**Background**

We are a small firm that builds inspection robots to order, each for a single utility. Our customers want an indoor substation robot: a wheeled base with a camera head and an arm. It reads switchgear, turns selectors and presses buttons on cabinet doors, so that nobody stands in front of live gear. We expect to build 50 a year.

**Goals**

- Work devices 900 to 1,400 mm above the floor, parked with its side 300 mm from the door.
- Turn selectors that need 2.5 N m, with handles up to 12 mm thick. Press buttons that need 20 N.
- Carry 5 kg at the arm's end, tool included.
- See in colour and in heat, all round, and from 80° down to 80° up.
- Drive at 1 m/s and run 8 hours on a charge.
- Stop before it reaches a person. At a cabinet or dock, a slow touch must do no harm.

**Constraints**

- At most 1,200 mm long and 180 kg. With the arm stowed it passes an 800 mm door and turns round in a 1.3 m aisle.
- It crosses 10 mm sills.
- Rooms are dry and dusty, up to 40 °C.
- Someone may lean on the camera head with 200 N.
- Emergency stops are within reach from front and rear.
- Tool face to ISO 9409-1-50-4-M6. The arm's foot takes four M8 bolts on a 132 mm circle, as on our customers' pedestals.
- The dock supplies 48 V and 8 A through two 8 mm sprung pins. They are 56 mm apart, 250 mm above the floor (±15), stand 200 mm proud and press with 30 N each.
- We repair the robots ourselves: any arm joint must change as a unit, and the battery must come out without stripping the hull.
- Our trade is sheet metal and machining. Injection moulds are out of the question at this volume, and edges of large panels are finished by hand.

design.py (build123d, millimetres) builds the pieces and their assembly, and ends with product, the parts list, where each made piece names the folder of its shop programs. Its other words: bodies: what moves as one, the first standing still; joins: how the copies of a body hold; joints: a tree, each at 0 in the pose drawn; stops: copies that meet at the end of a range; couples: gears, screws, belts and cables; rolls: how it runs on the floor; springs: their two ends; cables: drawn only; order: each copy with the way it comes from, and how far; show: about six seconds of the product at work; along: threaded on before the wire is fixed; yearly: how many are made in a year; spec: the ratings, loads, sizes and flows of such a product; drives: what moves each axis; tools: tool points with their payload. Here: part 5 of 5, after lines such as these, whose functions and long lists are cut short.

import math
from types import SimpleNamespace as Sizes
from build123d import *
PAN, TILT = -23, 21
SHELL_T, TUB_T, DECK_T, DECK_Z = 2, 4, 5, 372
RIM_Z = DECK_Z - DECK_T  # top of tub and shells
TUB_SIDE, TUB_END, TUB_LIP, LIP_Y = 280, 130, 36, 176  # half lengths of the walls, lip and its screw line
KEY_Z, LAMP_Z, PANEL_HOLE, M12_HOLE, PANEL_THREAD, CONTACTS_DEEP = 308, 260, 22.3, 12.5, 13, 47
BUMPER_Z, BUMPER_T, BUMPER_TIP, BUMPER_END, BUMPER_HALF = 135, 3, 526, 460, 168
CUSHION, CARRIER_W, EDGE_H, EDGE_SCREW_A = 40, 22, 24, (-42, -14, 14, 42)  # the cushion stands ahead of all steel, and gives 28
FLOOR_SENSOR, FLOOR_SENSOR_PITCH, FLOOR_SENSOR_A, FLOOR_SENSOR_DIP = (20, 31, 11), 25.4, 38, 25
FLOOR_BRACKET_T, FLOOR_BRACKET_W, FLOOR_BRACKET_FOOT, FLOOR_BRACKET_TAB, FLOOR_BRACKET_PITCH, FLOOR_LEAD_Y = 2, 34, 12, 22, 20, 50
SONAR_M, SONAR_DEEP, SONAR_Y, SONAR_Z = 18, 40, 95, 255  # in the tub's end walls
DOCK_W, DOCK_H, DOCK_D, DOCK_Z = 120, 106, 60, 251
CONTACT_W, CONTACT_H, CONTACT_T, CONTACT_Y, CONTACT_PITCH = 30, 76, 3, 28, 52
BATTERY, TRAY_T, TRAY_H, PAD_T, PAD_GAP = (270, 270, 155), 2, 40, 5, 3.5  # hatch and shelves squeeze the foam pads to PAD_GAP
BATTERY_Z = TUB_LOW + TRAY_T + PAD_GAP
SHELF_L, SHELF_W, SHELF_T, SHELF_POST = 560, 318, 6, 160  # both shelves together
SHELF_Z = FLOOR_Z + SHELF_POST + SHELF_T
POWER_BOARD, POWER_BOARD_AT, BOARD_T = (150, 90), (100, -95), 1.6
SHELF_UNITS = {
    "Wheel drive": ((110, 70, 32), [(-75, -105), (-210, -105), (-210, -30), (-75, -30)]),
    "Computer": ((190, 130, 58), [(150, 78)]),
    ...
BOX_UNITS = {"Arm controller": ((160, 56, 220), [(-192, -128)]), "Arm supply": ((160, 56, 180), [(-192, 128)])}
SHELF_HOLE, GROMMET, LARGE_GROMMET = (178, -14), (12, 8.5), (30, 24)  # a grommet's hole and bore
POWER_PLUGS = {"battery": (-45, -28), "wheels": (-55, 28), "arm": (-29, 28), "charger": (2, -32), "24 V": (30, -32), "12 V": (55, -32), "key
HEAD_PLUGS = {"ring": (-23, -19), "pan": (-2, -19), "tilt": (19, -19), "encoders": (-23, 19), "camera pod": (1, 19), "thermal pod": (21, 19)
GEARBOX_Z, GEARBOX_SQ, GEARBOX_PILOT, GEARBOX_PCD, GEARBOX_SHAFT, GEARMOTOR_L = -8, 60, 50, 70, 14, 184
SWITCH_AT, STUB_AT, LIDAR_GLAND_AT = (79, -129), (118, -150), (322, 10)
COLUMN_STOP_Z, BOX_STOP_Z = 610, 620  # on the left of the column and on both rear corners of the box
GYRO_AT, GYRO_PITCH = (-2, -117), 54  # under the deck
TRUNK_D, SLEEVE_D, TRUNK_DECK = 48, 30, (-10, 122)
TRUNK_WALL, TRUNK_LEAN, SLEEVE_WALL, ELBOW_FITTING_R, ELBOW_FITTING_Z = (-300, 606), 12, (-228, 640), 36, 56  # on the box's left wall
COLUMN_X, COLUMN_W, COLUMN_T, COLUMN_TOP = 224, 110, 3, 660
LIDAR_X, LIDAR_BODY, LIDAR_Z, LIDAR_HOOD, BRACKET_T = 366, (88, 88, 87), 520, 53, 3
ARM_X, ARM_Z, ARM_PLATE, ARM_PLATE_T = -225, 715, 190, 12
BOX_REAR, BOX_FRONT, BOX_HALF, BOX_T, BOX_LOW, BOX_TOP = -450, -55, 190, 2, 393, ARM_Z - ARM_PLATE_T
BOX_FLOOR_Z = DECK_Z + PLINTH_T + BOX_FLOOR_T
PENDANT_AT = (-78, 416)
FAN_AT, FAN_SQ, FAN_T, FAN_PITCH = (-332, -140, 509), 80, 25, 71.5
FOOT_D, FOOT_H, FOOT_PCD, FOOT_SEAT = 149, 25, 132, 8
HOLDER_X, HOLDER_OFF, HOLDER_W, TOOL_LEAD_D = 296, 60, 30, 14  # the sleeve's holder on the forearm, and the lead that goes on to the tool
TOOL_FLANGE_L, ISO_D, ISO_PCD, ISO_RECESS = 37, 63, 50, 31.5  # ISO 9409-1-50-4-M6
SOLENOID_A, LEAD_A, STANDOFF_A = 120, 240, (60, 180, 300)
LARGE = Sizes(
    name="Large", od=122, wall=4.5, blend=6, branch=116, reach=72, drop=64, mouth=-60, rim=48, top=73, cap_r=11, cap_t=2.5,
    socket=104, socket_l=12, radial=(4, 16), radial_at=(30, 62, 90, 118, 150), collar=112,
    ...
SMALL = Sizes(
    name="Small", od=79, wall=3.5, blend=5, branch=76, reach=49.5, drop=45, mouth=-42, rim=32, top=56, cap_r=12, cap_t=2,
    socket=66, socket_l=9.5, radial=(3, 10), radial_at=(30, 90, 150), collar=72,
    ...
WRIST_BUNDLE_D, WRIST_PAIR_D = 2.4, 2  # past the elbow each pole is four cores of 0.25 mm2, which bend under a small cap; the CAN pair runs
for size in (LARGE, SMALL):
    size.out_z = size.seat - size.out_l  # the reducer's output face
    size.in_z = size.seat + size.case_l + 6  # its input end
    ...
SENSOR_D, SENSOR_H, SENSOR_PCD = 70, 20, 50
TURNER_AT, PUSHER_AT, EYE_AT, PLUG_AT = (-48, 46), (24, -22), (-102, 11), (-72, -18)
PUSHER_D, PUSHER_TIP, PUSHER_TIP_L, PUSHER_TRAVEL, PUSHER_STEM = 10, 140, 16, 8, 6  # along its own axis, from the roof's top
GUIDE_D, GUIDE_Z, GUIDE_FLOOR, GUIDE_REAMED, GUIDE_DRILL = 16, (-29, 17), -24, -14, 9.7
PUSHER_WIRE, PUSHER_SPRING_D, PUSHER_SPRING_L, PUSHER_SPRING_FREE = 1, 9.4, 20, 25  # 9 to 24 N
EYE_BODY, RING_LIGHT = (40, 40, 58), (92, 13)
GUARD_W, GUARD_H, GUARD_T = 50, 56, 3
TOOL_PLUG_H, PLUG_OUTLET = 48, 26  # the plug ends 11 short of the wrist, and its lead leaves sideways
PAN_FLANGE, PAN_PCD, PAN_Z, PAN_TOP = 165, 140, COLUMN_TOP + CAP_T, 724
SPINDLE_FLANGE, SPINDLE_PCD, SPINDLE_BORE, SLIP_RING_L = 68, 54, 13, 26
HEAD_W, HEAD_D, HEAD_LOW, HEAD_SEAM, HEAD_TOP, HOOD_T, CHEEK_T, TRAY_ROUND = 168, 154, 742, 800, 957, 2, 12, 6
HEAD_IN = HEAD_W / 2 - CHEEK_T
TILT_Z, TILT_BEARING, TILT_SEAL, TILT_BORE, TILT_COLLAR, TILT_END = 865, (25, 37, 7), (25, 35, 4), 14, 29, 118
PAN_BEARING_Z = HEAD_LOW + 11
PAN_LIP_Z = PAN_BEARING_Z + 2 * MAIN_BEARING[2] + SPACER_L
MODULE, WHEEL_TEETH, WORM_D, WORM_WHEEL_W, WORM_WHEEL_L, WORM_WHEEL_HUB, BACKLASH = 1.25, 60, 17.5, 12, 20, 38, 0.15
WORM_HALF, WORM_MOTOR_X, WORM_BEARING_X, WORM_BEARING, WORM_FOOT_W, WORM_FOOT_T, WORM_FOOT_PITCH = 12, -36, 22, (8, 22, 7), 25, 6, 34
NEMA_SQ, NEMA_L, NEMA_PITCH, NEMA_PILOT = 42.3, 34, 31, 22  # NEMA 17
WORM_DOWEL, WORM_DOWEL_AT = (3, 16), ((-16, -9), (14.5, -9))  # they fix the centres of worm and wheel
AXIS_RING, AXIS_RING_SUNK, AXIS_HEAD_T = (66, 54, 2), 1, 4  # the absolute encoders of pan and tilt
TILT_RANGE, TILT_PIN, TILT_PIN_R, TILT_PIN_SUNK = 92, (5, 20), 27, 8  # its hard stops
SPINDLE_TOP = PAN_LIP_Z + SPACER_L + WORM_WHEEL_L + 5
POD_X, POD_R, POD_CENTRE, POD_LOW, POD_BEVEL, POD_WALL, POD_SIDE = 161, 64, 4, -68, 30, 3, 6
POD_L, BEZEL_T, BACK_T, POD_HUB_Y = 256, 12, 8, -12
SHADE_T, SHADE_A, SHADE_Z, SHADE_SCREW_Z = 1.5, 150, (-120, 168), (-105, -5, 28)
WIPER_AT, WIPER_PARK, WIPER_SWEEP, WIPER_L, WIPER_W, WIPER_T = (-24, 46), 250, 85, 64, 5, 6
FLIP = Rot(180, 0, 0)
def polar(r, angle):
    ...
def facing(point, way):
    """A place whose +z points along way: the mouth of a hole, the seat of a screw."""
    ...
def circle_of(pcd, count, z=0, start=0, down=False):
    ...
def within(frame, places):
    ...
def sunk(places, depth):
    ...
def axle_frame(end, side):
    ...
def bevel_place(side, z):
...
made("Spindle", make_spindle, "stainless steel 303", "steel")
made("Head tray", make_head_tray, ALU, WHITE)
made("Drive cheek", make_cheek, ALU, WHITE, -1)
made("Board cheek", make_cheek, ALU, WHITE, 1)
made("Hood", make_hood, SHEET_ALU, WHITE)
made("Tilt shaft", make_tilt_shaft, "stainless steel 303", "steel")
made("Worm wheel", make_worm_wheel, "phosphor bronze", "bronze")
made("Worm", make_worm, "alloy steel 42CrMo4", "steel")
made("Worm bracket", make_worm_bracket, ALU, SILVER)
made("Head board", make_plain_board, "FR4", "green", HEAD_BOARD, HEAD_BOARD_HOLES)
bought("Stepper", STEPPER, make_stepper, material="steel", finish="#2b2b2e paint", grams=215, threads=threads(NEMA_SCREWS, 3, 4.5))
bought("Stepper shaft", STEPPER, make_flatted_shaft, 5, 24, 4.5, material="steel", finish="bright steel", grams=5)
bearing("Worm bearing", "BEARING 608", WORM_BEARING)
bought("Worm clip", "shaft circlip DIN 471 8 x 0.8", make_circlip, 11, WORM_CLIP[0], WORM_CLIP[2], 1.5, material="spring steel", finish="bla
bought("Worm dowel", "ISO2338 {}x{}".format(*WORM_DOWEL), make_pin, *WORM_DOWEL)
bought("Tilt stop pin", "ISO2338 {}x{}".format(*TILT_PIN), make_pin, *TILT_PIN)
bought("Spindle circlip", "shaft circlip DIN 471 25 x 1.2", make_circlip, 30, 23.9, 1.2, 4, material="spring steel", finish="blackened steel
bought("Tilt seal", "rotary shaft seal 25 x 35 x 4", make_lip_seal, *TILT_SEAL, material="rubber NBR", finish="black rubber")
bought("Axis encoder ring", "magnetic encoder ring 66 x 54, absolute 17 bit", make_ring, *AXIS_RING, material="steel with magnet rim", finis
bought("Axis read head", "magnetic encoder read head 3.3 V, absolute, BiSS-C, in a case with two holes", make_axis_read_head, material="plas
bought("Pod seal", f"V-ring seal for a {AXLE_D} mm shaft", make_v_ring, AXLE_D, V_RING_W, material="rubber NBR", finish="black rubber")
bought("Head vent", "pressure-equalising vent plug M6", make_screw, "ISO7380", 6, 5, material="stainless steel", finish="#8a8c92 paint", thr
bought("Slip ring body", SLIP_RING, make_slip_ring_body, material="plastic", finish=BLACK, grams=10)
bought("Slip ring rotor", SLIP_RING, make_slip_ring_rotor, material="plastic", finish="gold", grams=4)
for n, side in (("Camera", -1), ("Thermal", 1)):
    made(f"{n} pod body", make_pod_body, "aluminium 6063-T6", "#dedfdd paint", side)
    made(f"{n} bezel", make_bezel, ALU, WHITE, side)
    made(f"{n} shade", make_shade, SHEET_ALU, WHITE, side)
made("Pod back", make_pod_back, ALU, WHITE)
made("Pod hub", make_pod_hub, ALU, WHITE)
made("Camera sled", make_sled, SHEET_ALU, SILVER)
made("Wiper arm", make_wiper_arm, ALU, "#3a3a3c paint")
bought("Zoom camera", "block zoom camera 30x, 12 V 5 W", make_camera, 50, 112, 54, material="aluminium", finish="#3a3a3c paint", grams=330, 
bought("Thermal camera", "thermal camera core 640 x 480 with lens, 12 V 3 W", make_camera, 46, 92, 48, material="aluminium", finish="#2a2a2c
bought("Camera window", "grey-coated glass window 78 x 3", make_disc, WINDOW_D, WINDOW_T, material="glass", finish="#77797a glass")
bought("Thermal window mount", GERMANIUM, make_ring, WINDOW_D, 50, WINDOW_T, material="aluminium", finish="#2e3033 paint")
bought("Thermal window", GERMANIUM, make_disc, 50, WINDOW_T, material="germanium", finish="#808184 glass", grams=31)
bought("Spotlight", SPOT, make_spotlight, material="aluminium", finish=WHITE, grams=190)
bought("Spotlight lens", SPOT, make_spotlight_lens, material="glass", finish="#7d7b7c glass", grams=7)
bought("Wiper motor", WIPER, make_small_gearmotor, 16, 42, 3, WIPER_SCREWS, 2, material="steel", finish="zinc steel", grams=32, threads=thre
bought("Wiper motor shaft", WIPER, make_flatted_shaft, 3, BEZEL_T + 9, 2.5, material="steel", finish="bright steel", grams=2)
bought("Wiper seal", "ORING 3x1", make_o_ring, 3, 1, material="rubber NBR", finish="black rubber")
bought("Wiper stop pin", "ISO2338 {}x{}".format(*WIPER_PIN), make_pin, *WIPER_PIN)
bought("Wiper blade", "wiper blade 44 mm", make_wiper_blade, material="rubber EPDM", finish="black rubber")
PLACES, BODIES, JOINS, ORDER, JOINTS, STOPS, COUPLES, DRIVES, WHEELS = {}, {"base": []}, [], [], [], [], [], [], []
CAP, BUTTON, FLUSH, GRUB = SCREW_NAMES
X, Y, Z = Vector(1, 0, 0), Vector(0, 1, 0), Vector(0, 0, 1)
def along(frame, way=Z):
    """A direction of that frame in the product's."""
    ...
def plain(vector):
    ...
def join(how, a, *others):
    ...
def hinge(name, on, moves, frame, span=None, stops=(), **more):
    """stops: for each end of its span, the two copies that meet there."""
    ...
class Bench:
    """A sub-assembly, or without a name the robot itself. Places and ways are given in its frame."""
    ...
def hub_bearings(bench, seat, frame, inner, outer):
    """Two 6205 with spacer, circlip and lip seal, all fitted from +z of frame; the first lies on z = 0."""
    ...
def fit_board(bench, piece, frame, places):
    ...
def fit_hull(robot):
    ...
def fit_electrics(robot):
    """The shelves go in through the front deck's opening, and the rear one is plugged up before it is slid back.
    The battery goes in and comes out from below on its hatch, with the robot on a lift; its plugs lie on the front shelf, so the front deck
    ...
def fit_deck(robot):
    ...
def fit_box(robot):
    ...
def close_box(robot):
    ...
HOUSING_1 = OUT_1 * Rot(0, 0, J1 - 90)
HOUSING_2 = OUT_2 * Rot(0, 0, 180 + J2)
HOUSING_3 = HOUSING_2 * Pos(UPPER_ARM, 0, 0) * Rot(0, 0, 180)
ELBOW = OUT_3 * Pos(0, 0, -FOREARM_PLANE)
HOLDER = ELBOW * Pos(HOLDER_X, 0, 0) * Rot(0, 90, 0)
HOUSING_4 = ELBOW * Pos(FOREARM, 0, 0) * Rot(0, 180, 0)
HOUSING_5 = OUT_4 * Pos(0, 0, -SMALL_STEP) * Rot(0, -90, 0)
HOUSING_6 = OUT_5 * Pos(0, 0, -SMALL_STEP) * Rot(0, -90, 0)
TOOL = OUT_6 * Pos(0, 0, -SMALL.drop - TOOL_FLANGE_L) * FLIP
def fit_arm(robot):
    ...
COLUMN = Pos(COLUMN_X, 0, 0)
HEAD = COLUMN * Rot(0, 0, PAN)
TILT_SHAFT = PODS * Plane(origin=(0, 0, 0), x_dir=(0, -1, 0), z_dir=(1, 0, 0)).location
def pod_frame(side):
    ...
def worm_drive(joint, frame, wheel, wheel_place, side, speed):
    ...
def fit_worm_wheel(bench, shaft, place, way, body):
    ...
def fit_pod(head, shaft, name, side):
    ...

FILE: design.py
def fit_head(robot):
    head, sideways = Bench("head", "head"), along(HEAD, X)
    tray = head.fit("Head tray", HEAD)
    head.each("Head vent", within(HEAD, HEAD_VENTS), 15)
    inner_rings = hub_bearings(head, tray, COLUMN * Pos(0, 0, PAN_LIP_Z) * FLIP, "base", "head")
    spindle = head.fit("Spindle", COLUMN, -Z, body="base")
    join("press", spindle, *inner_rings)
    head.fit("Bearing spacer", COLUMN * Pos(0, 0, PAN_LIP_Z), body="base")
    place = COLUMN * Pos(0, 0, PAN_WHEEL_Z)
    wheel = fit_worm_wheel(head, spindle, place, Z, "base")
    join("snap", spindle, head.fit("Spindle circlip", place * Pos(0, 0, WORM_WHEEL_L), Z, 20, "base"))
    join("glue", spindle, head.unit([("Slip ring body", COLUMN * Pos(0, 0, SPINDLE_TOP), "base"), ("Slip ring rotor", COLUMN * Pos(0, 0, SPINDLE_TOP))])[0])
    head.take(worm_drive("pan", HEAD * PAN_DRIVE, wheel, place, 1, 60), path=[plain(along(HEAD, way)) for way in (Y * 2.5, Z * 9.4, Y * 6, Z * 90)])
    join("press", tray, *head.each("Worm dowel", sunk(within(HEAD * PAN_DRIVE, WORM_DOWELS), WORM_DOWEL[1] - WORM_FOOT_T), 45))
    head.screws(CAP, 4, 40, sunk(within(HEAD * PAN_DRIVE, WORM_FOOT_SCREWS), -33))
    hinge("pan", "base", "head", HEAD * Pos(0, 0, PAN_BEARING_Z))

    yoke = Bench("tilt yoke", "head")
    shaft = yoke.fit("Tilt shaft", TILT_SHAFT, body="pods")
    place = TILT_SHAFT * Pos(0, 0, TILT_WHEEL_Z)
    wheel = fit_worm_wheel(yoke, shaft, place, -sideways, "pods")
    finger, = yoke.each("Tilt stop pin", sunk([place * WHEEL_PIN], TILT_PIN_SUNK), 25, "pods")
    join("press", wheel, finger)
    yoke.fit("Bearing spacer", TILT_SHAFT * Pos(0, 0, -HEAD_IN), -sideways, body="pods")
    for piece, side in (("Drive cheek", -1), ("Board cheek", 1)):
        cheek, seat = Bench(f"{piece.lower()} with bearing", "head", HEAD), facing((side * HEAD_IN, 0, TILT_Z), (side, 0, 0))
        plate = cheek.fit(piece)
        seal = cheek.fit("Tilt seal", seat * Pos(0, 0, CHEEK_T - 0.5) * FLIP, X * side, 20)
        inner, outer = cheek.bearing("Slim bearing", seat, "pods", "head", -X * side, 20)
        join("press", plate, seal, outer)
        join("press", shaft, inner)
        if side > 0:
            fit_board(cheek, "Head board", HEAD_BOARD_FRAME, HEAD_BOARD_HOLES)
        else:
            drive_cheek, stops = plate, cheek.each("Tilt stop pin", sunk(CHEEK_PINS, TILT_PIN_SUNK), 25)
            join("press", plate, *stops)
        yoke.take(cheek, sideways * side, 80)
    yoke.take(worm_drive("tilt", HEAD * TILT_DRIVE, wheel, place, -1, 40), along(HEAD, -Y), 80)
    join("press", drive_cheek, *yoke.each("Worm dowel", [HEAD * TILT_DRIVE * place * Pos(0, 0, WORM_DOWEL[1] - CHEEK_T) * FLIP for place in WORM_DOWELS], 20))
    yoke.screws(CAP, 4, 14, sunk(within(HEAD * TILT_DRIVE, WORM_FOOT_SCREWS), 4.5 - CHEEK_T))
    head.take(yoke, Z, 120)
    head.screws(CAP, 4, 40, sunk(within(HEAD, CHEEK_SCREWS), HEAD_SEAM - HEAD_LOW - 32))
    head.fit("Hood", HEAD, travel=170)
    head.screws(BUTTON, 3, 8, within(HEAD, hood_screws(-1) + hood_screws(1)))
    hinge("tilt", "head", "pods", TILT_SHAFT * FLIP, [-TILT_RANGE - TILT, TILT_RANGE - TILT], [[finger, pin] for pin in stops[::-1]])
    fit_pod(head, shaft, "Camera", -1)
    fit_pod(head, shaft, "Thermal", 1)

    neck = Bench("pan base on its cap", "base", COLUMN)
    neck.fit("Column cap", Pos(0, 0, COLUMN_TOP) * FLIP)
    neck.fit("Pan base")
    neck.screws(CAP, 6, 14, circle_of(PAN_PCD, 4, PAN_Z + 8))
    head.take(neck, -Z, 60)
    head.screws(CAP, 5, 16, within(COLUMN, circle_of(SPINDLE_PCD, 4, PAN_TOP - 10, 45, down=True)), "base")
    robot.take(head, Z, 80)
    robot.screws(BUTTON, 5, 12, within(COLUMN, COLUMN_SCREWS[4:]))


def lay_out():
    robot = Bench(None, "base")
    for stage in (fit_hull, fit_box, fit_electrics, fit_deck, fit_head, fit_arm, close_box):
        stage(robot)


def shape_of(piece):
    maker, sizes = SHAPES[piece]
    return maker(*sizes)


def copies(piece):
    shape = shape_of(piece)
    return [place * shape for place in PLACES[piece]]


lay_out()


# ================================================================ cables
# Each is one sheathed cable with all its cores, and ends in a plug. They are tied down every 100 mm; those to the front deck, the rear shelf, the battery and the box's walls
# have 300 mm to spare, and those to the tilt shaft a loop, which are not drawn
CABLES = []
RED, DARK, GREY, ORANGE = "red rubber", "black rubber", "grey rubber", "orange rubber"


def on(body, frame, *points):
    return [(body, (frame * Pos(*point)).position) for point in points]


def fixed(*points):
    return on("base", Pos(), *points)


def cable(d, finish, corners, bend=3.2):
    """Straight runs between the corners, which are rounded to bend diameters where the runs allow."""
    points = [point for _, point in corners]
    ways = [(b - a).normalized() for a, b in zip(points, points[1:])]
    halves = [0, *(math.tan(math.radians(a.get_angle(b)) / 2) for a, b in zip(ways, ways[1:])), 0]
    fits = [(b - a).length / max(s + t, 1e-6) for a, b, s, t in zip(points, points[1:], halves, halves[1:])]
    through = [(corners[0][0], points[0], ways[0])]
    for k in range(1, len(points) - 1):
        lead = halves[k] * min(bend * d, fits[k - 1], fits[k])
        through += [(corners[k][0], points[k] - ways[k - 1] * lead, ways[k - 1]), (corners[k][0], points[k] + ways[k] * lead, ways[k])]
    through.append((corners[-1][0], points[-1], ways[-1]))
    apart = [b for a, b in zip([None, *through], through) if a is None or (b[1] - a[1]).length > 0.5]
    CABLES.append({"d": d, "finish": finish, "through": [[body, plain(point), plain(way)] for body, point, way in apart]})


def terminal(name, pole=0, k=0):
    """A place on a unit's terminal strip, pole mm from its middle."""
    size, spots = {**SHELF_UNITS, **BOX_UNITS}[name]
    _, y, z = unit_terminal(size)
    return Vector(spots[k][0] + pole, spots[k][1] + y, z + (SHELF_Z if name in SHELF_UNITS else BOX_FLOOR_Z))


def power_plug(name, pole=0):
    x, y = POWER_PLUGS[name]
    return (POWER_BOARD_FRAME * Pos(x + pole, y, SHELF_Z + 12 + BOARD_T)).position


RELAY_POLES = ("rear floor", "rear bumper", "rear sonars", "drives", "arm", "turner", "head in", "head out", "supply", "column stop", "lidar", "remote stop", "front sonars", "front bumper", "front floor", "coil")


def relay(pole):
    return terminal("Safety relay", 5 * (RELAY_POLES.index(pole) - (len(RELAY_POLES) - 1) / 2))


def rise(point, z):
    return fixed(point, (point.X, point.Y, z))


def drop(point, z):
    return rise(point, z)[::-1]


def jumper(d, finish, a, b, z, *over):
    """From one terminal up to the level z, across, and down to the other."""
    cable(d, finish, rise(a, z) + fixed(*[(x, y, z) for x, y in over]) + drop(b, z))


def wire_hull():
    outlet_x, outlet_z = BATTERY[0] / 2 + 14, BATTERY_Z + BATTERY[2] - 25
    hole_x, hole_y = SHELF_HOLE

    def from_battery(dy, z):
        return fixed((outlet_x, hole_y + dy, outlet_z), (hole_x, hole_y + dy, outlet_z), (hole_x, hole_y + dy, z))

    cable(10, RED, from_battery(0, 316) + drop(power_plug("battery"), 316))
    cable(3, GREY, from_battery(-8, 304) + drop(Vector(*SWITCH_AT, DECK_Z - CONTACTS_DEEP), 304))
    cable(3, GREY, from_battery(8, 334) + drop(terminal("Computer", 26), 334))
    for side, finish in ((-1, RED), (1, DARK)):
        x, y, z = (DOCK_FRAME * Pos(side * CONTACT_Y, 0, DOCK_D)).position
        level = 322 + 3 * side
        cable(5, finish, fixed((x, y, z), (-310, y, z), (-310, y, level), (-150, -62, level)) + drop(power_plug("charger", 3 * side), level))
    jumper(8, ORANGE, power_plug("wheels"), terminal("Contactor", -20), 346)
    jumper(8, ORANGE, power_plug("arm"), terminal("Contactor", -10), 348, (205, -130))
    jumper(4, DARK, power_plug("24 V"), terminal("Converter 24 V", -30), 312, (-10, -63))
    jumper(4, DARK, power_plug("12 V"), terminal("Converter 12 V", -30), 306, (-20, -50))
    jumper(3, GREY, power_plug("monitor"), terminal("Computer", -62), 342, (4, -60), (4, 60))
    jumper(5, DARK, terminal("Converter 24 V", 30), terminal("Fuse block", -16), 338, (160, 40))
    jumper(4, DARK, terminal("Fuse block", -8), terminal("Computer", 62), 334)
    jumper(3, DARK, terminal("Fuse block", 0), relay("supply"), 346, (200, -30))
    jumper(3, DARK, relay("coil"), terminal("Contactor", 0), 344)
    jumper(4, DARK, terminal("Converter 12 V", 18), relay("head in"), 348)
    jumper(8, ORANGE, terminal("Contactor", 10), terminal("Wheel drive", 30), 342, (200, -52), (10, -52))
    jumper(3, GREY, relay("drives"), terminal("Wheel drive", 14), 350)
    for k, (a, b) in enumerate(((-1, 1), (-1, -1), (1, -1))):
        jumper(8, ORANGE, terminal("Wheel drive", 30 * a, k), terminal("Wheel drive", 30 * b, k + 1), 322)
        jumper(3, GREY, terminal("Wheel drive", 14 * a, k), terminal("Wheel drive", 14 * b, k + 1), 331)
    jumper(3, GREY, terminal("Wheel drive", 14, 3), terminal("Computer", -54), 334)
    jumper(6, ORANGE, terminal("Wheel drive", 30, 3), terminal("Braking resistor", 30), 318)
    for k, (end, side) in enumerate(((1, -1), (-1, -1), (-1, 1), (1, 1))):
        plug = (axle_frame(end, side) * Rot(0, 0, 90 + 90 * side) * Pos(0, GEARBOX_SQ / 2 + 9, GEARBOX_Z - 130)).position
        start, y = terminal("Wheel drive", 0, k), side * LIP_Y  # down beside the shelf
        cable(8, ORANGE, rise(start, 340) + fixed((start.X, y, 340), (start.X, y, 228), *[(plug.X, y, 228)] * (end > 0)) + drop(plug, 228))
    for end, name in ((-1, "rear"), (1, "front")):
        bumper, z = bumper_frame(end), BUMPER_GLANDS[end, 0].position.Z
        cable(4, DARK, on("base", bumper, (BUMPER_CENTRE.position.X + CARRIER_R - CARRIER_W / 2, 0, z), (318, 0, z), (318, 0, 352)) + fixed((end * 250, 30, 352)) + drop(relay(f"{name} bumper"), 352))
        for side, frame in FLOOR_BRACKETS.items():
            sensor, y, back = bumper * Pos(0, 0, BUMPER_Z) * frame * FLOOR_SENSOR_SEAT, side * FLOOR_LEAD_Y, -FLOOR_SENSOR[0] / 2
            under_bar = on("base", sensor, (back, 0, FLOOR_SENSOR[2] - 2), (back - 8, 0, FLOOR_SENSOR[2] - 2)) + on("base", bumper, (402, side * 76, z - 18), (390, y, z))
            cable(4, GREY, under_bar + on("base", bumper, (318, y, z), (318, y, 360)) + fixed((end * 250, end * side * 40, 360)) + drop(relay(f"{name} floor"), 360))
        for sonar in SONARS[end]:
            x, y, z = (sonar * Pos(0, 0, -SONAR_DEEP)).position
            cable(3, GREY, fixed((x, y, z), (end * 296, y, z), (end * 296, y, 344), (end * 250, y / 4, 356)) + drop(relay(f"{name} sonars"), 356))
    cable(3, GREY, on("base", bevel_place(-1, KEY_Z), (0, 0, -CONTACTS_DEEP), (0, 0, -CONTACTS_DEEP - 12)) + fixed((-240, -129, 303)) + drop(power_plug("key"), 303))
    for side in (-1, 1):
        lane = side * (SHELF_W / 2 - 6)
        cable(3, GREY, on("base", bevel_place(side, LAMP_Z), (0, 0, -14), (0, 0, -30)) + fixed((-262, lane, 284), (272, lane, 284), (272, lane, 330)) + drop(terminal("Fuse block", 12 + 4 * side), 330))


def wire_deck():
    def under(spot, z=DECK_Z):
        return Vector(*spot, z)

    def down_the_column(dx, dy, level):
        return fixed((COLUMN_X + dx, dy, level))

    cable(3, DARK, on("base", COLUMN * COLUMN_STOP, (0, 0, -CONTACTS_DEEP), (0, 0, -CONTACTS_DEEP - 8)) + down_the_column(0, 0, 348) + drop(relay("column stop"), 348))
    jumper(3, DARK, under(deck_unit_lead("Link radio")), relay("remote stop"), 350, (250, -100), (200, -20))
    jumper(3, GREY, under(deck_unit_lead("Gas sensor")), terminal("Computer", -6), 346)
    jumper(4, GREY, under(deck_unit_lead("Radio")), terminal("Computer", 4), 340)
    jumper(2, DARK, under(STUB_AT, DECK_Z - 10), terminal("Computer", -14), 352)
    jumper(3, GREY, under(GYRO_AT, RIM_Z - 22), terminal("Computer", -46), 330, (4, -70), (4, 50))
    plug = (COLUMN * LIDAR_FRAME * Pos(LIDAR_GLAND_AT[0] - LIDAR_X, LIDAR_GLAND_AT[1], -46)).position
    jumper(5, DARK, plug + Y * 1.9, terminal("Computer", 54), 340)
    jumper(3, DARK, plug - Y * 2.6, relay("lidar"), 342)
    cable(3, GREY, on("base", COLUMN * MICROPHONE, (0, 0, -18), (0, 0, -46)) + down_the_column(0, -9, 336) + drop(terminal("Computer", 34), 336))
    data, cameras, motors = (under((COLUMN_X + x, y), SPINDLE_TOP - SLIP_RING_L + 1.5) for x, y in ((4.8, 0), (-4.5, 1.6), (-4.5, -1.6)))
    jumper(2.5, GREY, data, terminal("Computer", 44), 336)
    jumper(2.5, DARK, cameras, terminal("Converter 12 V", 30), 330, (100, 50))
    jumper(2.5, RED, motors, relay("head out"), 354)


def wire_box():
    level = BOX_TOP - 40
    jumper(8, ORANGE, terminal("Contactor", 20), Vector(TRUNK_DECK[0] - 8, TRUNK_DECK[1], RIM_Z), 345, (250, 30), (100, 40))
    jumper(5, GREY, terminal("Computer", -38), Vector(TRUNK_DECK[0] + 8, TRUNK_DECK[1], RIM_Z), 340)
    jumper(5, DARK, relay("arm"), Vector(TRUNK_DECK[0], TRUNK_DECK[1] - 10, RIM_Z), 351)
    jumper(6, GREY, terminal("Computer", -28), Vector(TRUNK_DECK[0], TRUNK_DECK[1] + 10, RIM_Z), 343)
    jumper(4, DARK, relay("turner"), Vector(TRUNK_DECK[0] - 10, TRUNK_DECK[1] - 10, RIM_Z), 354)
    cable(8, ORANGE, on("base", TRUNK_PORT, (0, 8, -DECK_T), (0, 8, -42)) + drop(terminal("Arm supply", -45), TRUNK_WALL[1]))
    cable(6, GREY, on("base", TRUNK_PORT, (10, -4, -DECK_T), (10, -4, -70)) + fixed((-255, 80, level), (-190, -40, level)) + drop(terminal("Arm controller", 0), level))
    for d, finish, z in ((6, GREY, 7), (4, DARK, -7)):  # the tool's lines go on from the trunk into the sleeve
        cable(d, finish, on("base", TRUNK_PORT, (z, 16, -DECK_T), (z, 16, -28)) + on("base", SLEEVE_PORT, (0, -z, -28), (0, -z, -DECK_T)))
    jumper(8, ORANGE, terminal("Arm supply", -4), terminal("Arm controller", 10), level - 12)
    cable(3, DARK, on("base", FAN_FRAME, (FAN_SQ / 2, 0, FAN_T / 2), (FAN_SQ / 2 + 10, 0, FAN_T / 2), (FAN_SQ / 2 + 10, 130, FAN_T / 2)) + drop(terminal("Arm controller", -48), FAN_AT[2] + 130))
    cable(5, GREY, on("base", PENDANT, (0, 0, -22), (0, 0, -70)) + fixed((BOX_REAR + 70, -104, level - 14)) + drop(terminal("Arm controller", -30), level - 14))
    stop = on("base", BOX_STOPS[1], (0, 0, -CONTACTS_DEEP), (0, 0, -CONTACTS_DEEP - 20))
    cable(3, DARK, stop + on("base", TRUNK_PORT, (-8, -10, -60), (-8, -10, -DECK_T)))
    # the pendant's stop and the box's two are wired in line
    cable(3, DARK, on("base", PENDANT, (5, 0, -22), (5, 0, -60)) + fixed((BOX_REAR + 60, -40, PENDANT_AT[1] - 5), (BOX_REAR + 90, -60, BOX_STOP_Z - 40))
          + on("base", BOX_STOPS[-1], (-5, 0, -CONTACTS_DEEP - 20), (-5, 0, -CONTACTS_DEEP)))
    cable(3, DARK, on("base", BOX_STOPS[-1], (5, 0, -CONTACTS_DEEP), (5, 0, -CONTACTS_DEEP - 20)) + on("base", BOX_STOPS[1], (-5, 0, -CONTACTS_DEEP - 20), (-5, 0, -CONTACTS_DEEP)))
    x, y, z = (SERVICE_PORT_FRAME * Pos(0, 0, -9)).position
    cable(3, GREY, fixed((x, y, z), (x, y + 14, z), (x, y + 14, level - 20)) + drop(terminal("Arm controller", 48), level - 20))

def hang_sleeves():
    cable(TRUNK_D, "#6f6c75 fabric", on("base", TRUNK_PORT, (ELBOW_FITTING_R, 0, ELBOW_FITTING_Z), (ELBOW_FITTING_R + 14, 0, ELBOW_FITTING_Z), (208, 0, ELBOW_FITTING_Z)) + fixed((-65, 226, 750), (28, 188, 662), (66, 150, 555), (*TRUNK_DECK, 448), (*TRUNK_DECK, 392), (*TRUNK_DECK, DECK_Z + 4)), 9)
    eye = HOLDER * Pos(HOLDER_OFF, 0, 0)
    # The sleeve is 1420 long, and the holder never gets further than 1025 from its fitting. The slack hangs in a loop on the left of the box, clear of pods and tyres
    loop = fixed((-190, 100, 912), (-72, 212, 800), (32, 252, 745), (138, 255, 555), (28, 246, 380), (-122, 246, 416), (-62, 246, SLEEVE_WALL[1]))
    cable(SLEEVE_D, "#8d8a94 fabric", on("forearm", eye, (0, HOLDER_W / 2, 0), (0, -HOLDER_W / 2, 0), (0, -70, 0)) + loop
          + on("base", SLEEVE_PORT, (ELBOW_FITTING_R + 14, 0, ELBOW_FITTING_Z), (ELBOW_FITTING_R, 0, ELBOW_FITTING_Z)), 9)
    # From the sleeve's end a twist-proof lead, 720 long, goes on to the tool. Its slack for the wrist's turns lies in a loop behind the forearm
    outlet = TOOL * Pos(*PLUG_AT, SENSOR_H - GUARD_T + PLUG_OUTLET / 2 + 3 - TOOL_PLUG_H)
    cable(TOOL_LEAD_D, DARK, on("tool", outlet, (0, PLUG_OUTLET + 4, 0), (-5, PLUG_OUTLET + 70, 0))
          + on("forearm", eye, (-80, 60, -80), (0, 50, -260), (80, 90, -210), (0, 60, 0), (0, HOLDER_W / 2, 0)), 3.5)


def wire_arm():
    def tube_loop(s, body, housing, lane=(0, 0), pole=0):
        """From inside the cable tube over its mouth and down to the board."""
        (x, y), top = s.tube_plug, s.tube_top + 2.2 * s.cable
        return on(body, housing, (*lane, s.tube_top - 25), (*lane, top), (x + pole, y, top), (x + pole, y, s.board_z + BOARD_T))

    def branch_loop(s, body, housing, lane=(0, 0), pole=0):
        """From the branch up past the motor sleeve, over the board's edge and down to the board."""
        (x, y), (out, aside), top = s.branch_plug, lane, s.board_z + BOARD_T + s.loop
        r = (s.sleeve + s.od) / 4 - s.wall / 2 + out
        return on(body, housing, (s.reach + 8, aside, out), (r, aside, out), (r, aside, top), (x + pole, y, top), (x + pole, y, s.board_z + BOARD_T))

    joints = [(LARGE, "shoulder", HOUSING_1), (LARGE, "upper arm", HOUSING_2), (LARGE, "upper arm", HOUSING_3), (SMALL, "forearm", HOUSING_4), (SMALL, "wrist 1", HOUSING_5), (SMALL, "wrist 2", HOUSING_6)]
    cable(LARGE.cable, DARK, rise(terminal("Arm controller", -16), 650) + fixed((ARM_X, 0, 650), (ARM_X, 0, ARM_Z)) + tube_loop(*joints[0]))
    cable(LARGE.cable, DARK, branch_loop(*joints[0])[::-1] + tube_loop(*joints[1]))
    cable(LARGE.cable, DARK, branch_loop(*joints[1])[::-1] + branch_loop(*joints[2]))
    for d, finish, angle, pole in ((WRIST_BUNDLE_D, RED, 120, -3), (WRIST_BUNDLE_D, DARK, 240, 1), (WRIST_PAIR_D, GREY, 0, 4)):
        lane = polar(0.6 * WRIST_BUNDLE_D, angle)
        elbow = on("forearm", ELBOW, (*lane, ELBOW_FACE), (*lane, -lane[0]))
        for k in (2, 3, 4):
            cable(d, finish, tube_loop(*joints[k], lane, pole)[::-1] + elbow * (k == 2) + branch_loop(*joints[k + 1], lane, pole))
    cable(WRIST_PAIR_D, GREY, tube_loop(*joints[5], pole=4)[::-1] + on("tool", TOOL * TOOL_SOCKET, (0, 0, -SMALL.branch / 2), (0, 0, -9)))
    for s, body, housing in joints:
        lead, brake = polar(s.lead_r - 0.6, LEAD_A), polar(s.solenoid_r, SOLENOID_A)
        cable(s.cable, RED, on(body, housing, (*lead, s.shoulder + s.coil), (*lead, s.board_z)))
        cable(1.5, RED, on(body, housing, (*brake, s.web_top + s.solenoid[2]), (*brake, s.board_z)))
    (x, y), (px, py), (ex, ey), (tx, ty) = TOOL_BOX_AT, PLUG_AT, EYE_AT, TURNER_AT
    side, level = y + TOOL_BOX[1] / 2, TOOL_FLOOR + 12
    cable(3, GREY, on("tool", TOOL, (px + 2, py, SENSOR_H - GUARD_T), (px + 2, py, level), (x - 14, py, level), (x - 14, side, level)))
    cable(3, GREY, on("tool", TOOL, (px - 2, py, SENSOR_H - GUARD_T), (px - 2, py, level + 8), (px + 4, ey, level + 8), (ex + EYE_BODY[0] / 2, ey, level + 8)))
    cable(3, GREY, on("tool", TOOL, (x + 4, side, level), (x + 4, -18, level + 4), (0, 0, level + 4), (0, 0, SENSOR_H - 8), (-7, 0, SENSOR_H - 14)))
    cable(2.5, "white rubber", on("tool", TOOL, (ex - 32, ey - 18, TOOL_FLOOR + EYE_BODY[2] + 1), (ex - 32, ey - 18, TOOL_FLOOR + 36), (ex - 14, ey - 30, TOOL_FLOOR + 8), (px - 4, py - 6, level), (px, py - 2.5, TOOL_FLOOR + 2), (px, py - 2.5, SENSOR_H - GUARD_T)))  # the ring light's lead
    cable(3, DARK, on("tool", TOOL, (x - 6, side, level + 4), (x - 6, -10, level + 4), (tx + 12.6, ty - 12.6, level + 4)))


def wire_head():
    def board(name, dx=0):
        x, y = HEAD_PLUGS[name]
        return on("head", HEAD * HEAD_BOARD_FRAME, (x + dx, y, 12 + BOARD_T), (x + dx, y, 36))

    def inside(*points):
        return on("head", HEAD, *points)

    def motor(drive, out):
        return on("head", HEAD * drive * WORM_AXIS * Pos(0, 0, WORM_MOTOR_X - NEMA_L + 8), (-out, 0, 0), (-NEMA_SQ / 2, 0, 0))

    def encoder(drive):
        return on("head", HEAD * drive * AXIS_HEAD_SEAT, (0, 0, 30), (0, 0, AXIS_HEAD_T))

    cable(4, GREY, board("ring") + inside((30, 24, 848), (0, 0, 846), (0, 0, SPINDLE_TOP + 6)))
    cable(3, DARK, board("pan") + inside((44, 40, 880)) + motor(PAN_DRIVE, 42))
    cable(3, DARK, board("tilt") + motor(TILT_DRIVE, 60))
    cable(2, GREY, board("encoders", -3) + inside((0, 46, 900)) + encoder(PAN_DRIVE))
    cable(2, GREY, board("encoders", 3) + encoder(TILT_DRIVE))
    for name, side, length in (("camera pod", -1, 112), ("thermal pod", 1, 92)):
        pod = pod_frame(side) * Pos(0, 0, POD_L / 2)
        shaft = on("pods", TILT_SHAFT, (-40, side * 2, 20), (0, side * 2, 20), (0, 0, side * (TILT_END + 22)))
        cable(3, GREY, board(name) + shaft + on("pods", pod, (0, POD_HUB_Y, -length - 16), (0, POD_HUB_Y, -length)))
        video = on("pods", TILT_SHAFT, (-40, 0, 20 + side * 3), (3, 0, 20 + side * 3), (3, 0, side * (TILT_END + 22)))
        cable(2.5, DARK, inside((side * 2, 0, SPINDLE_TOP + 6), (side * 2, 0, 841), (20 + side * 3, 34, 852), (20 + side * 3, 34, 900)) + video + on("pods", pod, (0, POD_HUB_Y - 6, -length - 16), (0, POD_HUB_Y - 6, -length)))
    pod, roof = pod_frame(-1), POD_CENTRE + POD_R + SHADE_T
    cable(2, DARK, on("pods", pod, (0, 26, SPOT_LEAD.position.Z), (0, roof, SPOT_LEAD.position.Z)))
    cable(2, DARK, on("pods", pod * Pos(0, 0, POD_L / 2), (WIPER_AT[0] + 4, 26, -60), (WIPER_AT[0] + 4, WIPER_AT[1], -60), (WIPER_AT[0] + 4, WIPER_AT[1], -42)))


for loom in (wire_hull, wire_deck, wire_box, hang_sleeves, wire_arm, wire_head):
    loom()

if __name__ == "__main__":
    assembly = Compound(children=[
        *copies("Tub"),  # Tub
        *copies("Clinch nut M6"),  # Clinch nut M6
        *copies("Shell seal"),  # Shell seal
        *copies("Right shell"),  # Right shell
        *copies("Button screw M4x8"),  # Button screw M4x8
        *copies("Signal lamp"),  # Signal lamp
        *copies("Panel nut M12"),  # Panel nut M12
        *copies("Left shell"),  # Left shell
        *copies("Key switch"),  # Key switch
        *copies("Panel nut M22"),  # Panel nut M22
        *copies("Key switch contacts"),  # Key switch contacts
        *copies("Bumper bar"),  # Bumper bar
        *copies("Cap screw M6x20"),  # Cap screw M6x20
        *copies("Bumper plate"),  # Bumper plate
        *copies("Safety edge"),  # Safety edge
        *copies("Button screw M4x10"),  # Button screw M4x10
        *copies("Floor bracket"),  # Floor bracket
        *copies("Button screw M3x8"),  # Button screw M3x8
        *copies("Floor sensor"),  # Floor sensor
        *copies("Cap screw M3x14"),  # Cap screw M3x14
        *copies("Button screw M6x12"),  # Button screw M6x12
        *copies("Small gland"),  # Small gland
        *copies("Sonar"),  # Sonar
        *copies("Panel nut M18"),  # Panel nut M18
        *copies("Charging block"),  # Charging block
        *copies("Charging contact"),  # Charging contact
        *copies("Countersunk screw M3x12"),  # Countersunk screw M3x12
        *copies("Cap screw M5x20"),  # Cap screw M5x20
        *copies("Tub grommet"),  # Tub grommet
        *copies("Bearing case"),  # Bearing case
        *copies("Main bearing inner ring"),  # Main bearing inner ring
        *copies("Main bearing outer ring"),  # Main bearing outer ring
        *copies("Bearing spacer"),  # Bearing spacer
        *copies("Bore circlip"),  # Bore circlip
        *copies("Main seal"),  # Main seal
        *copies("Axle"),  # Axle
        *copies("Key"),  # Key
        *copies("Hub"),  # Hub
        *copies("End washer"),  # End washer
        *copies("Button screw M8x20"),  # Button screw M8x20
        *copies("Wheel gearmotor"),  # Wheel gearmotor
        *copies("Wheel gearmotor shaft"),  # Wheel gearmotor shaft
        *copies("Rim"),  # Rim
        *copies("Tyre"),  # Tyre
        *copies("Button screw M6x20"),  # Button screw M6x20
        *copies("Hub cap"),  # Hub cap
        *copies("Standoff M6x160"),  # Standoff M6x160
        *copies("Button screw M6x16"),  # Button screw M6x16
        *copies("Rear deck"),  # Rear deck
        *copies("Plinth"),  # Plinth
        *copies("Box floor"),  # Box floor
        *copies("Clinch nut M4"),  # Clinch nut M4
        *copies("Post"),  # Post
        *copies("Cap screw M8x30"),  # Cap screw M8x30
        *copies("Arm controller"),  # Arm controller
        *copies("Arm supply"),  # Arm supply
        *copies("Cap screw M4x12"),  # Cap screw M4x12
        *copies("Fan bracket"),  # Fan bracket
        *copies("Fan"),  # Fan
        *copies("Cap screw M4x35"),  # Cap screw M4x35
        *copies("Nut M4"),  # Nut M4
        *copies("Cap screw M6x40"),  # Cap screw M6x40
        *copies("Box lid"),  # Box lid
        *copies("Arm plate"),  # Arm plate
        *copies("Button screw M8x30"),  # Button screw M8x30
        *copies("Rear shelf"),  # Rear shelf
        *copies("Wheel drive"),  # Wheel drive
        *copies("Converter 24 V"),  # Converter 24 V
        *copies("Converter 12 V"),  # Converter 12 V
        *copies("Braking resistor"),  # Braking resistor
        *copies("Cap screw M4x8"),  # Cap screw M4x8
        *copies("Front shelf"),  # Front shelf
        *copies("Computer"),  # Computer
        *copies("Safety relay"),  # Safety relay
        *copies("Fuse block"),  # Fuse block
        *copies("Contactor"),  # Contactor
        *copies("Large grommet"),  # Large grommet
        *copies("Standoff M3x12"),  # Standoff M3x12
        *copies("Power board"),  # Power board
        *copies("Cap screw M3x6"),  # Cap screw M3x6
        *copies("Battery hatch"),  # Battery hatch
        *copies("Battery tray"),  # Battery tray
        *copies("Button screw M3x6"),  # Button screw M3x6
        *copies("Battery pad"),  # Battery pad
        *copies("Battery"),  # Battery
        *copies("Front deck"),  # Front deck
        *copies("Deck grommet"),  # Deck grommet
        *copies("Handle"),  # Handle
        *copies("Countersunk screw M4x12"),  # Countersunk screw M4x12
        *copies("Main switch"),  # Main switch
        *copies("Main switch contacts"),  # Main switch contacts
        *copies("Cable gland"),  # Cable gland
        *copies("Panel nut M20"),  # Panel nut M20
        *copies("Stub aerial"),  # Stub aerial
        *copies("Gas sensor"),  # Gas sensor
        *copies("Gas sensor cap"),  # Gas sensor cap
        *copies("Button screw M4x12"),  # Button screw M4x12
        *copies("Radio"),  # Radio
        *copies("Radio aerial"),  # Radio aerial
        *copies("Link radio"),  # Link radio
        *copies("Link radio aerial"),  # Link radio aerial
        *copies("Gyro"),  # Gyro
        *copies("Trunk fitting"),  # Trunk fitting
        *copies("Column"),  # Column
        *copies("Microphone"),  # Microphone
        *copies("Stop button"),  # Stop button
        *copies("Stop button head"),  # Stop button head
        *copies("Stop button nut"),  # Stop button nut
        *copies("Stop button contacts"),  # Stop button contacts
        *copies("Right lidar bracket"),  # Right lidar bracket
        *copies("Left lidar bracket"),  # Left lidar bracket
        *copies("Button screw M5x12"),  # Button screw M5x12
        *copies("Nut M5"),  # Nut M5
        *copies("Column foot"),  # Column foot
        *copies("Cap screw M8x20"),  # Cap screw M8x20
        *copies("Nut M8"),  # Nut M8
        *copies("Lidar body"),  # Lidar body
        *copies("Lidar hood"),  # Lidar hood
        *copies("Lidar plug"),  # Lidar plug
        *copies("Button screw M5x10"),  # Button screw M5x10
        *copies("Countersunk screw M4x10"),  # Countersunk screw M4x10
        *copies("Head tray"),  # Head tray
        *copies("Head vent"),  # Head vent
        *copies("Spindle"),  # Spindle
        *copies("Worm wheel"),  # Worm wheel
        *copies("Axis encoder ring"),  # Axis encoder ring
        *copies("Spindle circlip"),  # Spindle circlip
        *copies("Slip ring body"),  # Slip ring body
        *copies("Slip ring rotor"),  # Slip ring rotor
        *copies("Worm bracket"),  # Worm bracket
        *copies("Worm bearing inner ring"),  # Worm bearing inner ring
        *copies("Worm bearing outer ring"),  # Worm bearing outer ring
        *copies("Worm"),  # Worm
        *copies("Worm clip"),  # Worm clip
        *copies("Stepper"),  # Stepper
        *copies("Stepper shaft"),  # Stepper shaft
        *copies("Cap screw M3x8"),  # Cap screw M3x8
        *copies("Set screw M3x5"),  # Set screw M3x5
        *copies("Axis read head"),  # Axis read head
        *copies("Cap screw M2.5x8"),  # Cap screw M2.5x8
        *copies("Worm dowel"),  # Worm dowel
        *copies("Cap screw M4x40"),  # Cap screw M4x40
        *copies("Tilt shaft"),  # Tilt shaft
        *copies("Tilt stop pin"),  # Tilt stop pin
        *copies("Drive cheek"),  # Drive cheek
        *copies("Tilt seal"),  # Tilt seal
        *copies("Slim bearing inner ring"),  # Slim bearing inner ring
        *copies("Slim bearing outer ring"),  # Slim bearing outer ring
        *copies("Board cheek"),  # Board cheek
        *copies("Head board"),  # Head board
        *copies("Cap screw M4x14"),  # Cap screw M4x14
        *copies("Hood"),  # Hood
        *copies("Camera pod body"),  # Camera pod body
        *copies("Pod hub"),  # Pod hub
        *copies("Camera shade"),  # Camera shade
        *copies("Small cable bush"),  # Small cable bush
        *copies("Spotlight"),  # Spotlight
        *copies("Spotlight lens"),  # Spotlight lens
        *copies("Pod seal"),  # Pod seal
        *copies("Set screw M5x5"),  # Set screw M5x5
        *copies("Camera bezel"),  # Camera bezel
        *copies("Camera window"),  # Camera window
        *copies("Camera sled"),  # Camera sled
        *copies("Zoom camera"),  # Zoom camera
        *copies("Wiper stop pin"),  # Wiper stop pin
        *copies("Wiper seal"),  # Wiper seal
        *copies("Wiper motor"),  # Wiper motor
        *copies("Wiper motor shaft"),  # Wiper motor shaft
        *copies("Cap screw M2x12"),  # Cap screw M2x12
        *copies("Wiper arm"),  # Wiper arm
        *copies("Wiper blade"),  # Wiper blade
        *copies("Countersunk screw M4x20"),  # Countersunk screw M4x20
        *copies("Pod back"),  # Pod back
        *copies("Countersunk screw M4x16"),  # Countersunk screw M4x16
        *copies("Thermal pod body"),  # Thermal pod body
        *copies("Thermal shade"),  # Thermal shade
        *copies("Thermal bezel"),  # Thermal bezel
        *copies("Thermal window mount"),  # Thermal window mount
        *copies("Thermal window"),  # Thermal window
        *copies("Thermal camera"),  # Thermal camera
        *copies("Column cap"),  # Column cap
        *copies("Pan base"),  # Pan base
        *copies("Cap screw M6x14"),  # Cap screw M6x14
        *copies("Cap screw M5x16"),  # Cap screw M5x16
        *copies("Foot dowel"),  # Foot dowel
        *copies("Foot"),  # Foot
        *copies("Large housing"),  # Large housing
        *copies("Large preload spring"),  # Large preload spring
        *copies("Large rotor bearing inner ring"),  # Large rotor bearing inner ring
        *copies("Large rotor bearing outer ring"),  # Large rotor bearing outer ring
        *copies("Large stator"),  # Large stator
        *copies("Large windings"),  # Large windings
        *copies("Large rotor shaft"),  # Large rotor shaft
        *copies("Large rotor"),  # Large rotor
        *copies("Large reducer case"),  # Large reducer case
        *copies("Large reducer output"),  # Large reducer output
        *copies("Large reducer input"),  # Large reducer input
        *copies("Cap screw M4x16"),  # Cap screw M4x16
        *copies("Large brake hub"),  # Large brake hub
        *copies("Large tube bearing inner ring"),  # Large tube bearing inner ring
        *copies("Large tube bearing outer ring"),  # Large tube bearing outer ring
        *copies("Large brake lining"),  # Large brake lining
        *copies("Large brake star"),  # Large brake star
        *copies("Large clutch spring"),  # Large clutch spring
        *copies("Large motor encoder ring"),  # Large motor encoder ring
        *copies("Cap screw M3x55"),  # Cap screw M3x55
        *copies("Large brake solenoid"),  # Large brake solenoid
        *copies("Large brake pin"),  # Large brake pin
        *copies("Large output flange"),  # Large output flange
        *copies("Large cable tube"),  # Large cable tube
        *copies("Large joint seal"),  # Large joint seal
        *copies("Standoff M3x15"),  # Standoff M3x15
        *copies("Large joint board"),  # Large joint board
        *copies("Large motor read head"),  # Large motor read head
        *copies("Joint read head"),  # Joint read head
        *copies("Large joint encoder ring"),  # Large joint encoder ring
        *copies("Set screw M2.5x8"),  # Set screw M2.5x8
        *copies("Large cap gasket"),  # Large cap gasket
        *copies("Large cap"),  # Large cap
        *copies("Upper tube end"),  # Upper tube end
        *copies("Upper tube"),  # Upper tube
        *copies("Tube dowel"),  # Tube dowel
        *copies("Elbow joint board"),  # Elbow joint board
        *copies("Elbow"),  # Elbow
        *copies("Fore tube"),  # Fore tube
        *copies("Sleeve holder"),  # Sleeve holder
        *copies("Wrist tube end"),  # Wrist tube end
        *copies("Small housing"),  # Small housing
        *copies("Small preload spring"),  # Small preload spring
        *copies("Small stator"),  # Small stator
        *copies("Small windings"),  # Small windings
        *copies("Small rotor shaft"),  # Small rotor shaft
        *copies("Small rotor"),  # Small rotor
        *copies("Small reducer case"),  # Small reducer case
        *copies("Small reducer output"),  # Small reducer output
        *copies("Small reducer input"),  # Small reducer input
        *copies("Cap screw M3x12"),  # Cap screw M3x12
        *copies("Small brake hub"),  # Small brake hub
        *copies("Small tube bearing inner ring"),  # Small tube bearing inner ring
        *copies("Small tube bearing outer ring"),  # Small tube bearing outer ring
        *copies("Small brake lining"),  # Small brake lining
        *copies("Small brake star"),  # Small brake star
        *copies("Small clutch spring"),  # Small clutch spring
        *copies("Small motor encoder ring"),  # Small motor encoder ring
        *copies("Cap screw M2.5x40"),  # Cap screw M2.5x40
        *copies("Small brake solenoid"),  # Small brake solenoid
        *copies("Small brake pin"),  # Small brake pin
        *copies("Small output flange"),  # Small output flange
        *copies("Small cable tube"),  # Small cable tube
        *copies("Small joint seal"),  # Small joint seal
        *copies("Cap screw M3x10"),  # Cap screw M3x10
        *copies("Standoff M2.5x14"),  # Standoff M2.5x14
        *copies("Small joint board"),  # Small joint board
        *copies("Small motor read head"),  # Small motor read head
        *copies("Small joint encoder ring"),  # Small joint encoder ring
        *copies("Standoff M2.5x9"),  # Standoff M2.5x9
        *copies("Small cap gasket"),  # Small cap gasket
        *copies("Small cap"),  # Small cap
        *copies("Countersunk screw M3x10"),  # Countersunk screw M3x10
        *copies("Tool flange"),  # Tool flange
        *copies("Tool socket"),  # Tool socket
        *copies("Flange dowel"),  # Flange dowel
        *copies("Force sensor"),  # Force sensor
        *copies("Cap screw M6x16"),  # Cap screw M6x16
        *copies("Tool base"),  # Tool base
        *copies("Grommet"),  # Grommet
        *copies("Tool post"),  # Tool post
        *copies("Tool wall"),  # Tool wall
        *copies("Tool controller"),  # Tool controller
        *copies("Plug guard"),  # Plug guard
        *copies("Tool plug"),  # Tool plug
        *copies("Countersunk screw M3x16"),  # Countersunk screw M3x16
        *copies("Countersunk screw M5x12"),  # Countersunk screw M5x12
        *copies("Tool roof"),  # Tool roof
        *copies("Turner motor"),  # Turner motor
        *copies("Turner motor shaft"),  # Turner motor shaft
        *copies("Turner bush"),  # Turner bush
        *copies("Cap screw M3x30"),  # Cap screw M3x30
        *copies("Turner barrel"),  # Turner barrel
        *copies("Turner stem"),  # Turner stem
        *copies("Turner fork"),  # Turner fork
        *copies("Turner pin"),  # Turner pin
        *copies("Set screw M6x6"),  # Set screw M6x6
        *copies("Pusher block"),  # Pusher block
        *copies("Pusher guide"),  # Pusher guide
        *copies("Pusher spring"),  # Pusher spring
        *copies("Pusher"),  # Pusher
        *copies("Pusher clip"),  # Pusher clip
        *copies("Tip stud"),  # Tip stud
        *copies("Pusher tip"),  # Pusher tip
        *copies("Wrist camera"),  # Wrist camera
        *copies("Ring light case"),  # Ring light case
        *copies("Ring light face"),  # Ring light face
        *copies("Right box wall"),  # Right box wall
        *copies("Pendant socket"),  # Pendant socket
        *copies("Service port"),  # Service port
        *copies("Left box wall"),  # Left box wall
        *copies("Trunk elbow"),  # Trunk elbow
        *copies("Sleeve fitting"),  # Sleeve fitting
    ])

PUSHER = TOOL * PUSHER_FOOT * LEAN
product = {
    "name": "Substation inspection robot with arm",
    "yearly": 50,
    "pieces": PIECES,
    "bodies": BODIES,
    "joins": JOINS,
    # The arm's ranges are the joints' own. The controller also keeps the arm off itself, the box and the head. While the sleeve is on, it keeps J1 within 170 degrees,
    # and for the tool's lead each wrist joint within 180
    "joints": JOINTS,
    "couples": COUPLES,
    # An arm joint's rated torque is the lesser of its motor's through the reducer (65%) and the reducer's permissible mean; its peak is the controller's limit.
    "drives": DRIVES,
    "stops": STOPS,
    "springs": [{"copy": "Pusher spring-1", "from": ["tool", plain((PUSHER * Pos(0, 0, GUIDE_FLOOR)).position)], "to": ["pusher", plain((PUSHER * Pos(0, 0, GUIDE_FLOOR + PUSHER_SPRING_L)).position)]}],
    "rolls": {"along": [1, 0, 0], "wheels": WHEELS},
    "tools": [{"on": "Tool flange-1", "at": plain(TOOL.position), "payload_kg": 5}],

    # 48 V: battery (50 Ah, 60 A peak; the main switch turns its output on), 2 x 6 mm2 to the power board. Each branch has a fuse for its cable.
    # Fuse 30 A, 2 x 4 mm2: one pole of the contactor, wheel drives (4 x 5 A, 10 A for seconds). Fuse 20 A, 2 x 2.5 mm2: its other pole, trunk, arm supply (18 A, 860 W).
    # Fuses 7.5 A and 3 A, behind the key switch's transistor: the two converters. The charging contacts (8 A) reach the battery through an ideal diode (0.4 W) and a 10 A fuse;
    # they are dead off the dock, and the computer watches their voltage.
    # 24 V 10 A, Converter 24 V, fuse block: computer (5 A), safety relay (5 A), signal lamps (1 A each). The relay feeds sonars, floor sensors, contactor coil, turner motor and, along the trunk,
    # the arm controller's logic; the computer's fused ports feed lidar, radio, gas sensor, gyro, microphone, wrist camera and force sensor, all 24 V units.
    # 12 V 4.2 A, Converter 12 V, over two ways of the slip ring for each pole: straight to the head board's logic, cameras and spotlight; through the safety relay to its steppers and wiper.
    # Wheels: each motor, with its brake and encoder, on its own wheel drive by one orange hybrid cable; the drives share the braking resistor, and a line for CAN and the stop signal.
    # Arm: arm supply, arm controller, then one 48 V and bus cable from joint board to joint board through the cable tubes, 2 x 2.5 mm2 as far as J3. Each board makes its own 12 V and 3.3 V,
    # drives its motor (red lead) and brake and reads its two encoders. A large joint takes 725 W, 15 A, at its peak torque and full speed; the controller holds the sum of all six under the supply's limit.
    # Wrist: a small joint takes 135 W, 2.8 A, at its peak; the three take 8.5 A, and 4.2 A at rated torque. The elbow's board feeds them through a 10 A blade fuse, which the supply's 18 A
    # opens in seconds. From there each pole is four cores of 0.25 mm2 on four contacts of 3 A, 12 A in all; a small motor's plug bears 6 A.
    # A large motor's three leads of 1 mm2 are soldered to its board. The arm's bus ends in 120 ohms on the board of J6, the head's on the head board.
    # A brake's coil is pulled in at 12 V and held at a third of that, once the motor has lifted the star off the pin.
    # Tool: its lines run with the trunk into the box, and on through the thin sleeve and its lead to the tool plug. That feeds the wrist camera, its ring light and the tool controller,
    # which drives the turner motor and reads the force sensor. The flange's own socket is a spare tap on the CAN pair.
    # Head: the head board drives both steppers and the wiper, reads their three encoders, and feeds cameras and spotlight through the tilt shaft; each camera's Ethernet lead runs straight to the slip ring.
    # Stop: the three stop buttons, the pendant's, both bumpers, the four floor sensors, link radio, sonars and the lidar's field go to the safety relay. Its instant outputs cut turner and head motors and have
    # wheels (2 m/s2) and arm brake to rest; 0.6 s later it drops the contactor. The fan, the pendant socket and the service port hang on the arm controller.
    # Speed: from 1 m/s it stops in 353 mm, inside the 500 mm that lidar and sonars watch and the 418 that the floor sensors look ahead of each tyre, either way.
    # With lidar and sonars muted, at a cabinet or the dock, the relay allows 0.25 m/s, which stops in 23 of the cushion's 28 mm.
    # Tipping: the relay frees the wheels only while the arm controller's safe output says that the arm is folded over the box, and lets the arm leave that place only with the wheels braked.
    "cables": CABLES,
    "order": ORDER,
    "show": [
        {"move": {"roll": 400, "pan": 45, "tilt": 15, "wiper": WIPER_SWEEP}, "seconds": 1.2},
        {"move": {"J1": -28, "J2": -30, "J3": 11, "J4": 36, "J5": 9, "J6": -50, "pan": -10, "tilt": -20, "wiper": 0}, "seconds": 1.2},
        {"move": {"J1": -29, "J2": -41, "J3": 23, "J4": 37, "J5": 8}, "seconds": 0.5},
        {"move": {"turner": 90}, "seconds": 0.5},
        {"move": {"J1": -28, "J2": -30, "J3": 11, "J4": 36, "J5": 9}, "seconds": 0.4},
        {"move": {"J1": -30, "J2": -39, "J3": 14, "J4": 24, "J5": -17, "J6": 40, "turner": 0}, "seconds": 0.7},
        {"move": {"J1": -31, "J2": -47, "J3": 23, "J4": 25, "J5": -18, "pusher": -PUSHER_TRAVEL}, "seconds": 0.5},
        {"move": {"J1": 0, "J2": 0, "J3": 0, "J4": 0, "J5": 0, "J6": 0, "pusher": 0, "pan": 0, "tilt": 0, "roll": 0}, "seconds": 1.4},
    ],
    "spec": {"grams": 140000, "volts": 48, "run_hours": 8, "mates": [["Tool flange-1", f"PCD {ISO_PCD}"], ["Foot-1", f"PCD {FOOT_PCD}"]]},
}
